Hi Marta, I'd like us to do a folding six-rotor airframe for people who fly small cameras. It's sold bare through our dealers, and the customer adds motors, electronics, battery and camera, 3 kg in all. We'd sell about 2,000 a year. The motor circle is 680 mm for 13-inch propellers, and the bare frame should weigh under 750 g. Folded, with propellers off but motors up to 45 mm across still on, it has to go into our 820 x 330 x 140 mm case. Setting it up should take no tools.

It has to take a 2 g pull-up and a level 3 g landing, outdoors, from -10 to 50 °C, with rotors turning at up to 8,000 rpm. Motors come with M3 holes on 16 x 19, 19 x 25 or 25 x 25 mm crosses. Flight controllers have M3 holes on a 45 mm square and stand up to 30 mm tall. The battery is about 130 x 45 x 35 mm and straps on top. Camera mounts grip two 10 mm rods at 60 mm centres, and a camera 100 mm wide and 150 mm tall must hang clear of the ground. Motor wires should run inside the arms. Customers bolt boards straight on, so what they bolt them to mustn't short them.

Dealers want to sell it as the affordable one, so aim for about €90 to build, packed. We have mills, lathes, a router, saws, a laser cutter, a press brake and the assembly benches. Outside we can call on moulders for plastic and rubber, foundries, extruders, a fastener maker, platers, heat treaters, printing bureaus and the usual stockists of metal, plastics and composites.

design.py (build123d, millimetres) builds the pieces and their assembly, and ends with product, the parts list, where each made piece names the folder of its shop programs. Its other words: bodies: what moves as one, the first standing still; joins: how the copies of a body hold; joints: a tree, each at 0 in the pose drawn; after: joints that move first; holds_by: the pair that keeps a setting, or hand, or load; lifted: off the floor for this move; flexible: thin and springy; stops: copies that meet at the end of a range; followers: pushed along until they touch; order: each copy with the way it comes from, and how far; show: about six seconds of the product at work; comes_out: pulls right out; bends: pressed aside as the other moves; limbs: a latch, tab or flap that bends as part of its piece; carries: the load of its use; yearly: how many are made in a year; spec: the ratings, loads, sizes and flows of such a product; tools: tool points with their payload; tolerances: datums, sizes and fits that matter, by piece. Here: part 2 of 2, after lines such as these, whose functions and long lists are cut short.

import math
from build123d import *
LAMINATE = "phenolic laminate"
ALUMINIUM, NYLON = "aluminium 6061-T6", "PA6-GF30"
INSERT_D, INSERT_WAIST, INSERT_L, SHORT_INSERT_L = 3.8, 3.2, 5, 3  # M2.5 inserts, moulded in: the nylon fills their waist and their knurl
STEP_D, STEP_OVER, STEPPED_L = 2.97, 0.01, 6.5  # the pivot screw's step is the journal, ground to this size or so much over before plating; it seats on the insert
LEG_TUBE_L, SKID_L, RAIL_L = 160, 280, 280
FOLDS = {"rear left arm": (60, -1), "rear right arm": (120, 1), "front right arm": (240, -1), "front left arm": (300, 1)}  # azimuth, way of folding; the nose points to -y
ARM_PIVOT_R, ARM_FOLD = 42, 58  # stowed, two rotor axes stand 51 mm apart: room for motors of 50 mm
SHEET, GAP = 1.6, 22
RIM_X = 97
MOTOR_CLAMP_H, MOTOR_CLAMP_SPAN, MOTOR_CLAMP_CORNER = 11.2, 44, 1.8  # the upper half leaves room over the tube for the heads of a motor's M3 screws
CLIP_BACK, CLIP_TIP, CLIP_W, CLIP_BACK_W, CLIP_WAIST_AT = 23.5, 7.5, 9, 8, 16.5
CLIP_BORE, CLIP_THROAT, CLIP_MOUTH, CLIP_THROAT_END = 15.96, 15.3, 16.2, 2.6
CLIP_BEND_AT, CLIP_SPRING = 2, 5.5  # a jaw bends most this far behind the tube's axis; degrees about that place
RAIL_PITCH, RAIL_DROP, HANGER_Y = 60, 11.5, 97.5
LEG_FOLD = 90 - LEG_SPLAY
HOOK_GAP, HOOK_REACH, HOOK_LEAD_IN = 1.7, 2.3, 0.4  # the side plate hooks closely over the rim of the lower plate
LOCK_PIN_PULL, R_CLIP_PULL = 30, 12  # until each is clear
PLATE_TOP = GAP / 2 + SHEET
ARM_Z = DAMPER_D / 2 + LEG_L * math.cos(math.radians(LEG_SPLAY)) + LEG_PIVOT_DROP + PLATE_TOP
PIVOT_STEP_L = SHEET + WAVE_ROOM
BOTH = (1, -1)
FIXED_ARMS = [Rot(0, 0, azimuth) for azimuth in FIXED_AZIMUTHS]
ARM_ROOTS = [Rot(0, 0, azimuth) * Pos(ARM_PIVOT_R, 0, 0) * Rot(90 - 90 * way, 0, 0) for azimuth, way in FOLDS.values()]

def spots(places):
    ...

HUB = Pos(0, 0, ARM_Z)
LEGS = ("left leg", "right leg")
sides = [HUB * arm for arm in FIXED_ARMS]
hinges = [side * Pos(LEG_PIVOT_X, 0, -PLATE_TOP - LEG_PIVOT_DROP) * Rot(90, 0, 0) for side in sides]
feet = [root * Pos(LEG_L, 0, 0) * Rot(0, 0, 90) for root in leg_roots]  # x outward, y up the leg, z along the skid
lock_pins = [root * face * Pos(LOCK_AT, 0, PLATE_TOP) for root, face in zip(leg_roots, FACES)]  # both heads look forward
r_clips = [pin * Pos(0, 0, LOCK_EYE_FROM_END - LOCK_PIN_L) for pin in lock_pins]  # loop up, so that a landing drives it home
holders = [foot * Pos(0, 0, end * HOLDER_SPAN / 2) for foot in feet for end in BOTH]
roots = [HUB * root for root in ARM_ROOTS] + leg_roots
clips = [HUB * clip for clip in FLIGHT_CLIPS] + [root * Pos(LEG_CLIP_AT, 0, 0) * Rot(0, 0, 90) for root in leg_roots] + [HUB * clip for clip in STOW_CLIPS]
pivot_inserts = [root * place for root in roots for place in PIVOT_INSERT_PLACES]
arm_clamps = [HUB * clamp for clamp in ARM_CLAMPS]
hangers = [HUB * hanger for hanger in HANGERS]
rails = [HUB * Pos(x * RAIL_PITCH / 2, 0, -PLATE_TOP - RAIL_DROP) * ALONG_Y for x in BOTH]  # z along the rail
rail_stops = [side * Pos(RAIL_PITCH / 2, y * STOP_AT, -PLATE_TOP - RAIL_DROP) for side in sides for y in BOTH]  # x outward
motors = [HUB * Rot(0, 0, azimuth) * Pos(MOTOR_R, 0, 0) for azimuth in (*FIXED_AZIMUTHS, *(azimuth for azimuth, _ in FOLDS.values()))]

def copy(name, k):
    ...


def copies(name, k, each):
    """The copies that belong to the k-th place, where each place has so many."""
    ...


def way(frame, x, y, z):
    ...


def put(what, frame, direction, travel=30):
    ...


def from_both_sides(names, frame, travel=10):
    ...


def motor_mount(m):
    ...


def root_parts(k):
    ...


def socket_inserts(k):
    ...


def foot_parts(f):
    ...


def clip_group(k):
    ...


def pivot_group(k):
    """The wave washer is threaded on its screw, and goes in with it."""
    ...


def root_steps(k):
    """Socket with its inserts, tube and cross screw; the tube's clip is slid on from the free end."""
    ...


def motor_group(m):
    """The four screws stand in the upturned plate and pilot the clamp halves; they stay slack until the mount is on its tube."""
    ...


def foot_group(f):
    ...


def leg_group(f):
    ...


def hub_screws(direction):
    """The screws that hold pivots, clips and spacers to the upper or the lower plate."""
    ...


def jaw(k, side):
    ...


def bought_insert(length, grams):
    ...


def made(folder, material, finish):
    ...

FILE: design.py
FRAME_KG, PAYLOAD_KG = 0.6, 3  # the payload is all that is added to the bare frame: drives, battery and camera
THRUST, LANDING = (round(g * 10 * (FRAME_KG + PAYLOAD_KG) / shares) for g, shares in ((2, 6), (3, 2)))  # newtons on a rotor at 2 g, and on a skid at 3 g
ABOVE, BELOW = (0, 0, 1), (0, 0, -1)
ARMS, STOWED = range(4), range(6, 10)
PIVOTS = [*FOLDS, *LEGS]
PINS, KEEPERS = ([f"{leg} {part}" for leg in LEGS] for part in ("pin", "R-clip"))
UNLOCKED = {leg: {keeper: R_CLIP_PULL, pin: LOCK_PIN_PULL} for leg, keeper, pin in zip(LEGS, KEEPERS, PINS)}
TUBES = copies("Folding arm tube", 0, 4) + copies("Leg tube", 0, 2)
CARBON, BLACK, RUBBER, NICKEL = "#262626 plastic", "#1c1c1c plastic", "black rubber", "#8c8c88 nickel"
BLUE, RED, ORANGE, GREY = (f"{colour} anodised aluminium" for colour in ("#2a6fc0", "#a82a14", "#d8501c", "#505254"))

product = {
    "name": "Folding hexacopter frame, 680 mm",
    "yearly": 2000,
    "pieces": {
        "Centre plate": made("centre_plate", LAMINATE, CARBON),
        "Deck": made("deck", LAMINATE, CARBON),
        "Motor plate": made("motor_plate", LAMINATE, CARBON),
        "Side plate": made("side_plate", LAMINATE, CARBON),
        "Foot plate": made("foot_plate", LAMINATE, CARBON),
        "Folding arm tube": made("folding_arm_tube", LAMINATE, CARBON),
        "Fixed arm tube": made("fixed_arm_tube", LAMINATE, CARBON),
        "Leg tube": made("leg_tube", LAMINATE, CARBON),
        "Skid": made("skid", LAMINATE, CARBON),
        "Payload rail": made("rail", LAMINATE, CARBON),
        "Arm clamp": made("arm_clamp", ALUMINIUM, "aluminium"),
        "Cap bar": made("cap_bar", ALUMINIUM, ORANGE),
        "Blue upper clamp": made("upper_motor_clamp", ALUMINIUM, BLUE),
        "Red upper clamp": made("upper_motor_clamp", ALUMINIUM, RED),
        "Blue lower clamp": made("lower_motor_clamp", ALUMINIUM, BLUE),
        "Red lower clamp": made("lower_motor_clamp", ALUMINIUM, RED),
        "Deck post": made("deck_post", ALUMINIUM, GREY),
        "Hex spacer": made("hex_spacer", ALUMINIUM, "aluminium"),
        "Rail hanger": made("rail_hanger", ALUMINIUM, ORANGE),
        "Rail stop": made("rail_stop", ALUMINIUM, "aluminium"),
        "Leg mount": made("leg_mount", ALUMINIUM, "aluminium"),
        "Foot adapter": made("foot_adapter", ALUMINIUM, "aluminium"),
        "Skid holder": made("skid_holder", ALUMINIUM, "aluminium"),
        "Tube socket": made("tube_socket", NYLON, BLACK),
        "Tube clip": made("tube_clip", NYLON, BLACK),
        "Rail grommet": made("rail_grommet", "rubber EPDM", RUBBER),
        "Rail plug": made("rail_plug", "rubber EPDM", RUBBER),
        "Skid damper": made("skid_damper", "rubber EPDM", RUBBER),
        "Pivot screw, thread lock": made("pivot_screw", "bolt steel 23MnB4", NICKEL),
        "Wave washer": {"bought": "DIN137 M3", "finish": "stainless steel"},
        "Lock pin": {"bought": "clevis pin ISO2341 B 3 x 28, 0.8 mm cross hole, stainless", "material": "stainless steel 303", "finish": "stainless steel", "grams": 1.7},
        "R-clip": {"bought": "R-clip 0.7 mm, for 3 mm pin, stainless", "material": "stainless spring steel 301", "finish": "stainless steel", "grams": 0.1, "flexible": True},
        "Pivot insert": bought_insert(INSERT_L, 0.23),
        "Clip insert": bought_insert(INSERT_L, 0.23),
        "Cross insert": bought_insert(SHORT_INSERT_L, 0.14),
        "Clip screw, thread lock": {"bought": "ISO4762 M2.5x6", "finish": "stainless steel"},
        "Cross screw, thread lock": {"bought": "ISO4762 M2.5x22"},
        "Arm clamp screw, thread lock": {"bought": "ISO4762 M2.5x30"},
        "Motor clamp screw, thread lock": {"bought": "ISO4762 M2.5x18", "finish": "stainless steel"},
        "Post screw, thread lock": {"bought": "ISO4762 M2.5x6"},
        "Deck screw, thread lock": {"bought": "ISO4762 M2.5x6", "finish": "stainless steel"},
        "Hanger screw, thread lock": {"bought": "ISO4762 M2.5x6"},
        "Mount screw, thread lock": {"bought": "ISO4762 M2.5x6"},
        "Spigot screw, thread lock": {"bought": "ISO7380 M2.5x16"},
        "Stop screw, thread lock": {"bought": "ISO7380 M2.5x16"},
        "Spacer screw, thread lock": {"bought": "ISO4762 M2x6"},
        "Side plate screw, thread lock": {"bought": "ISO4762 M2x6"},
        "Holder screw, thread lock": {"bought": "ISO4762 M2x4"},
        "Adapter screw, thread lock": {"bought": "ISO4762 M2x6"},
    },
    "bodies": {
        "hub": ["Centre plate-1"],
        **{name: root_parts(k) + motor_mount(2 + k) for k, name in enumerate(FOLDS)},
        **{name: root_parts(len(FOLDS) + f) + foot_parts(f) for f, name in enumerate(LEGS)},
        **{name: [copy("Lock pin", f)] for f, name in enumerate(PINS)},
        **{name: [copy("R-clip", f)] for f, name in enumerate(KEEPERS)},
    },
    "joins": [
        *[[copy("Tube clip", k), c, "overmould"] for k in range(len(clips)) for c in copies("Clip insert", k, 4)],
        *[[copy("Tube socket", k), c, "overmould"] for k in range(len(roots)) for c in socket_inserts(k)],
        *[[TUBES[k], copy("Tube socket", k), "clamp"] for k in range(len(roots))],
        *[[copy("Arm clamp", 2 * k), copy("Fixed arm tube", k // 2), "clamp"] for k in range(len(arm_clamps))],
        *[[copy("Rail grommet", k), copy("Rail hanger", k), "snap"] for k in range(len(hangers))],
        *[[copy("Payload rail", k // 2), copy("Rail grommet", k), "press"] for k in range(len(hangers))],
        *[[copy("Rail plug", k), copy("Payload rail", k // 2), "press"] for k in range(2 * len(rails))],
        *[[copy("Foot adapter", f), copy(other, f), "glue"] for f in range(len(feet)) for other in ("Leg tube", "Foot plate")],
        *[[copy("Skid", k // 2), copy("Skid holder", k), "glue"] for k in range(len(holders))],
        *[[copy("Skid", k // 2), copy("Skid damper", k), "press"] for k in range(len(holders))],
    ],
    # Opened, each tube is latched behind its clip's throat, and each leg is pinned too. Folded, a second clip holds an arm, and the friction of the wave washers a leg; only the first holder is listed
    "joints": [
        *[{"name": name, "type": "hinge", "on": "hub", "moves": name, "at": list(root.position), "axis": way(root, *ABOVE),
           "range": [0, ARM_FOLD if name in FOLDS else LEG_FOLD], "holds_by": [copy("Tube clip", k), TUBES[k]], **({"lifted": True, "after": UNLOCKED[name]} if name in LEGS else {})}
          for k, (name, root) in enumerate(zip(PIVOTS, roots))],
        *[{"name": name, "type": "slide", "on": "hub", "moves": name, "at": list(place.position), "axis": way(place, -1, 0, 0),
           "range": [0, R_CLIP_PULL], "comes_out": True, "holds_by": [copy("R-clip", f), copy("Lock pin", f)]} for f, (name, place) in enumerate(zip(KEEPERS, r_clips))],
        *[{"name": name, "type": "slide", "on": "hub", "moves": name, "at": list(place.position), "axis": way(place, *ABOVE),
           "range": [0, LOCK_PIN_PULL], "comes_out": True, "after": {KEEPERS[f]: R_CLIP_PULL}} for f, (name, place) in enumerate(zip(PINS, lock_pins))],
    ],
    "limbs": [
        {"name": jaw(k, side), "of": copy("Tube clip", k), "box": [[-CLIP_BEND_AT, -CLIP_W, min(0, side * GAP)], [CLIP_TIP + 1, CLIP_W, max(0, side * GAP)]],
         "at": list((clips[k] * Pos(-CLIP_BEND_AT, 0, side * (CLIP_THROAT + GAP) / 4)).position), "axis": way(clips[k], 0, -side, 0), "range": [0, CLIP_SPRING]}
        for k in range(len(clips)) for side in BOTH
    ],
    "followers": [{"joint": jaw(k, side), "between": [jaw(k, side), TUBES[k % len(TUBES)]], "toward": -1} for k in range(len(clips)) for side in BOTH],
    "bends": [[copy("R-clip", f), copy("Lock pin", f)] for f in range(len(LEGS))],
    "stops": [
        *[{"joint": name, "at": 0, "between": [TUBES[k], copy("Tube clip", k)]} for k, name in enumerate(PIVOTS)],
        *[{"joint": name, "at": ARM_FOLD, "between": [TUBES[k], copy("Tube clip", STOWED[k])]} for k, name in enumerate(FOLDS)],
        *[{"joint": name, "at": LEG_FOLD, "between": [copy("Tube socket", len(FOLDS) + f), copy("Hex spacer", 2 + f)]} for f, name in enumerate(LEGS)],
    ],
    "order": [
        *[clip_group(k) for k in range(len(clips))],
        *[pivot_group(k) for k in range(len(pivot_inserts))],
        *[motor_group(m) for m in range(len(motors))],
        *[{"group": f"hanger {k + 1}", "steps": [{"put": [copy("Rail hanger", k)]}, put(copy("Rail grommet", k), HUB, (0, -1, 0), 12)]} for k in range(len(hangers))],
        *[{"group": f"arm {k + 1}", "steps": root_steps(k)} for k in ARMS],
        *[group(f) for f in (0, 1) for group in (foot_group, leg_group)],
        {"group": "upper plate", "steps": [{"put": ["Centre plate-2"]}, put(copies("Deck post", 0, 6), HUB, ABOVE), put(copies("Post screw", 0, 6), HUB, BELOW, 10)]},
        {"put": ["Centre plate-1"]},
        *[put(f"@hanger {k + 1}", HUB, BELOW) for k in range(len(hangers))],
        put(copies("Hanger screw", 0, 8), HUB, ABOVE, 10),
        put(copies("Leg mount", 0, 2), HUB, BELOW),
        put(copies("Mount screw", 0, 4), HUB, ABOVE, 10),
        put(copies("Hex spacer", 0, 2), HUB, ABOVE),
        *[put(f"@clip {k + 1}", HUB, ABOVE) for k in STOWED],
        *[put(f"@arm {k + 1}", HUB, ABOVE) for k in ARMS],
        *hub_screws(BELOW),
        # The long screws pilot the clamp halves and the upper plate; they are tightened once the fixed arms have been slid in
        put(copies("Arm clamp screw", 0, 8), HUB, BELOW, 35),
        put(copies("Arm clamp", 0, 8)[1::2], HUB, ABOVE),
        put(copies("Arm clamp", 0, 8)[::2], HUB, ABOVE),
        put("@upper plate", HUB, ABOVE),
        *hub_screws(ABOVE),
        put(copies("Cap bar", 0, 4), HUB, ABOVE, 45),
        *[put(copy("Fixed arm tube", k), side, (1, 0, 0), RIM_X) for k, side in enumerate(sides)],
        *[step for f, hinge in enumerate(hinges) for step in (
            {"put": [f"@leg {f + 1}"], "path": [way(hinge, HOOK_REACH + 0.5, 0, 0), way(hinge, 0, -30, 0)]}, *from_both_sides(copies("Side plate screw", f, 2), hinge))],
        put(copies("Payload rail", 0, 2), HUB, (0, -1, 0), RAIL_L),
        *[step for k, place in enumerate(rail_stops) for step in (
            put(copy("Rail stop", k), place, (0, BOTH[k % 2], 0), 40), put(copy("Stop screw", k), place, (1, 0, 0)))],
        *[step for k, rail in enumerate(rails) for step in from_both_sides(copies("Rail plug", k, 2)[::-1], rail)],
        *[put(f"@motor mount {m + 1}", motor, (1, 0, 0), 60) for m, motor in enumerate(motors)],
        put("Deck-1", HUB, ABOVE),
        put(copies("Deck screw", 0, 6), HUB, ABOVE, 10),
    ],
    "show": [
        {"move": {name: ARM_FOLD for name in FOLDS}, "seconds": 1.2},
        {"move": {name: R_CLIP_PULL for name in KEEPERS}, "seconds": 0.3},
        {"move": {name: LOCK_PIN_PULL for name in PINS}, "seconds": 0.4},
        {"move": {name: LEG_FOLD for name in LEGS}, "seconds": 1.2},
        {"move": {name: 0 for name in LEGS}, "seconds": 1.2},
        {"move": {name: 0 for name in PINS}, "seconds": 0.4},
        {"move": {name: 0 for name in KEEPERS}, "seconds": 0.3},
        {"move": {name: 0 for name in FOLDS}, "seconds": 1.2},
    ],
    "tolerances": {
        "Centre plate": {"features": [{"at": [x, y, SHEET / 2], "size": "H7"} for x, y in spots(ARM_ROOTS)]},
        "Pivot screw, thread lock": {"features": [{"at": [STEP_D / 2, 0, -PIVOT_STEP_L / 2], "size": [0, STEP_OVER]}]},
    },
    "tools": [{"on": "Payload rail-1", "at": [RAIL_PITCH / 2, 0, ARM_Z - PLATE_TOP - RAIL_DROP], "payload_kg": PAYLOAD_KG}],  # the payload hangs between both rails
    "carries": [{"on": copies("Payload rail", 0, 2), "newtons": 10 * PAYLOAD_KG}],
    "spec": {"grams": round(1000 * FRAME_KG), "size": [None, None, 265], "use": "outdoor", "celsius": [-10, 50], "rpm": 8000,  # the frame has no drive; the buyer's rotors shake it
             "loads": [*[{"on": copy("Motor plate", m), "newtons": THRUST, "way": ABOVE, "at": list((motors[m] * Pos(0, 0, MOTOR_CLAMP_H + SHEET)).position)}
                         for m in (0, len(FIXED_ARMS))],
                       {"on": "Skid-1", "newtons": LANDING, "way": ABOVE, "at": list(feet[0].position)}]},
}
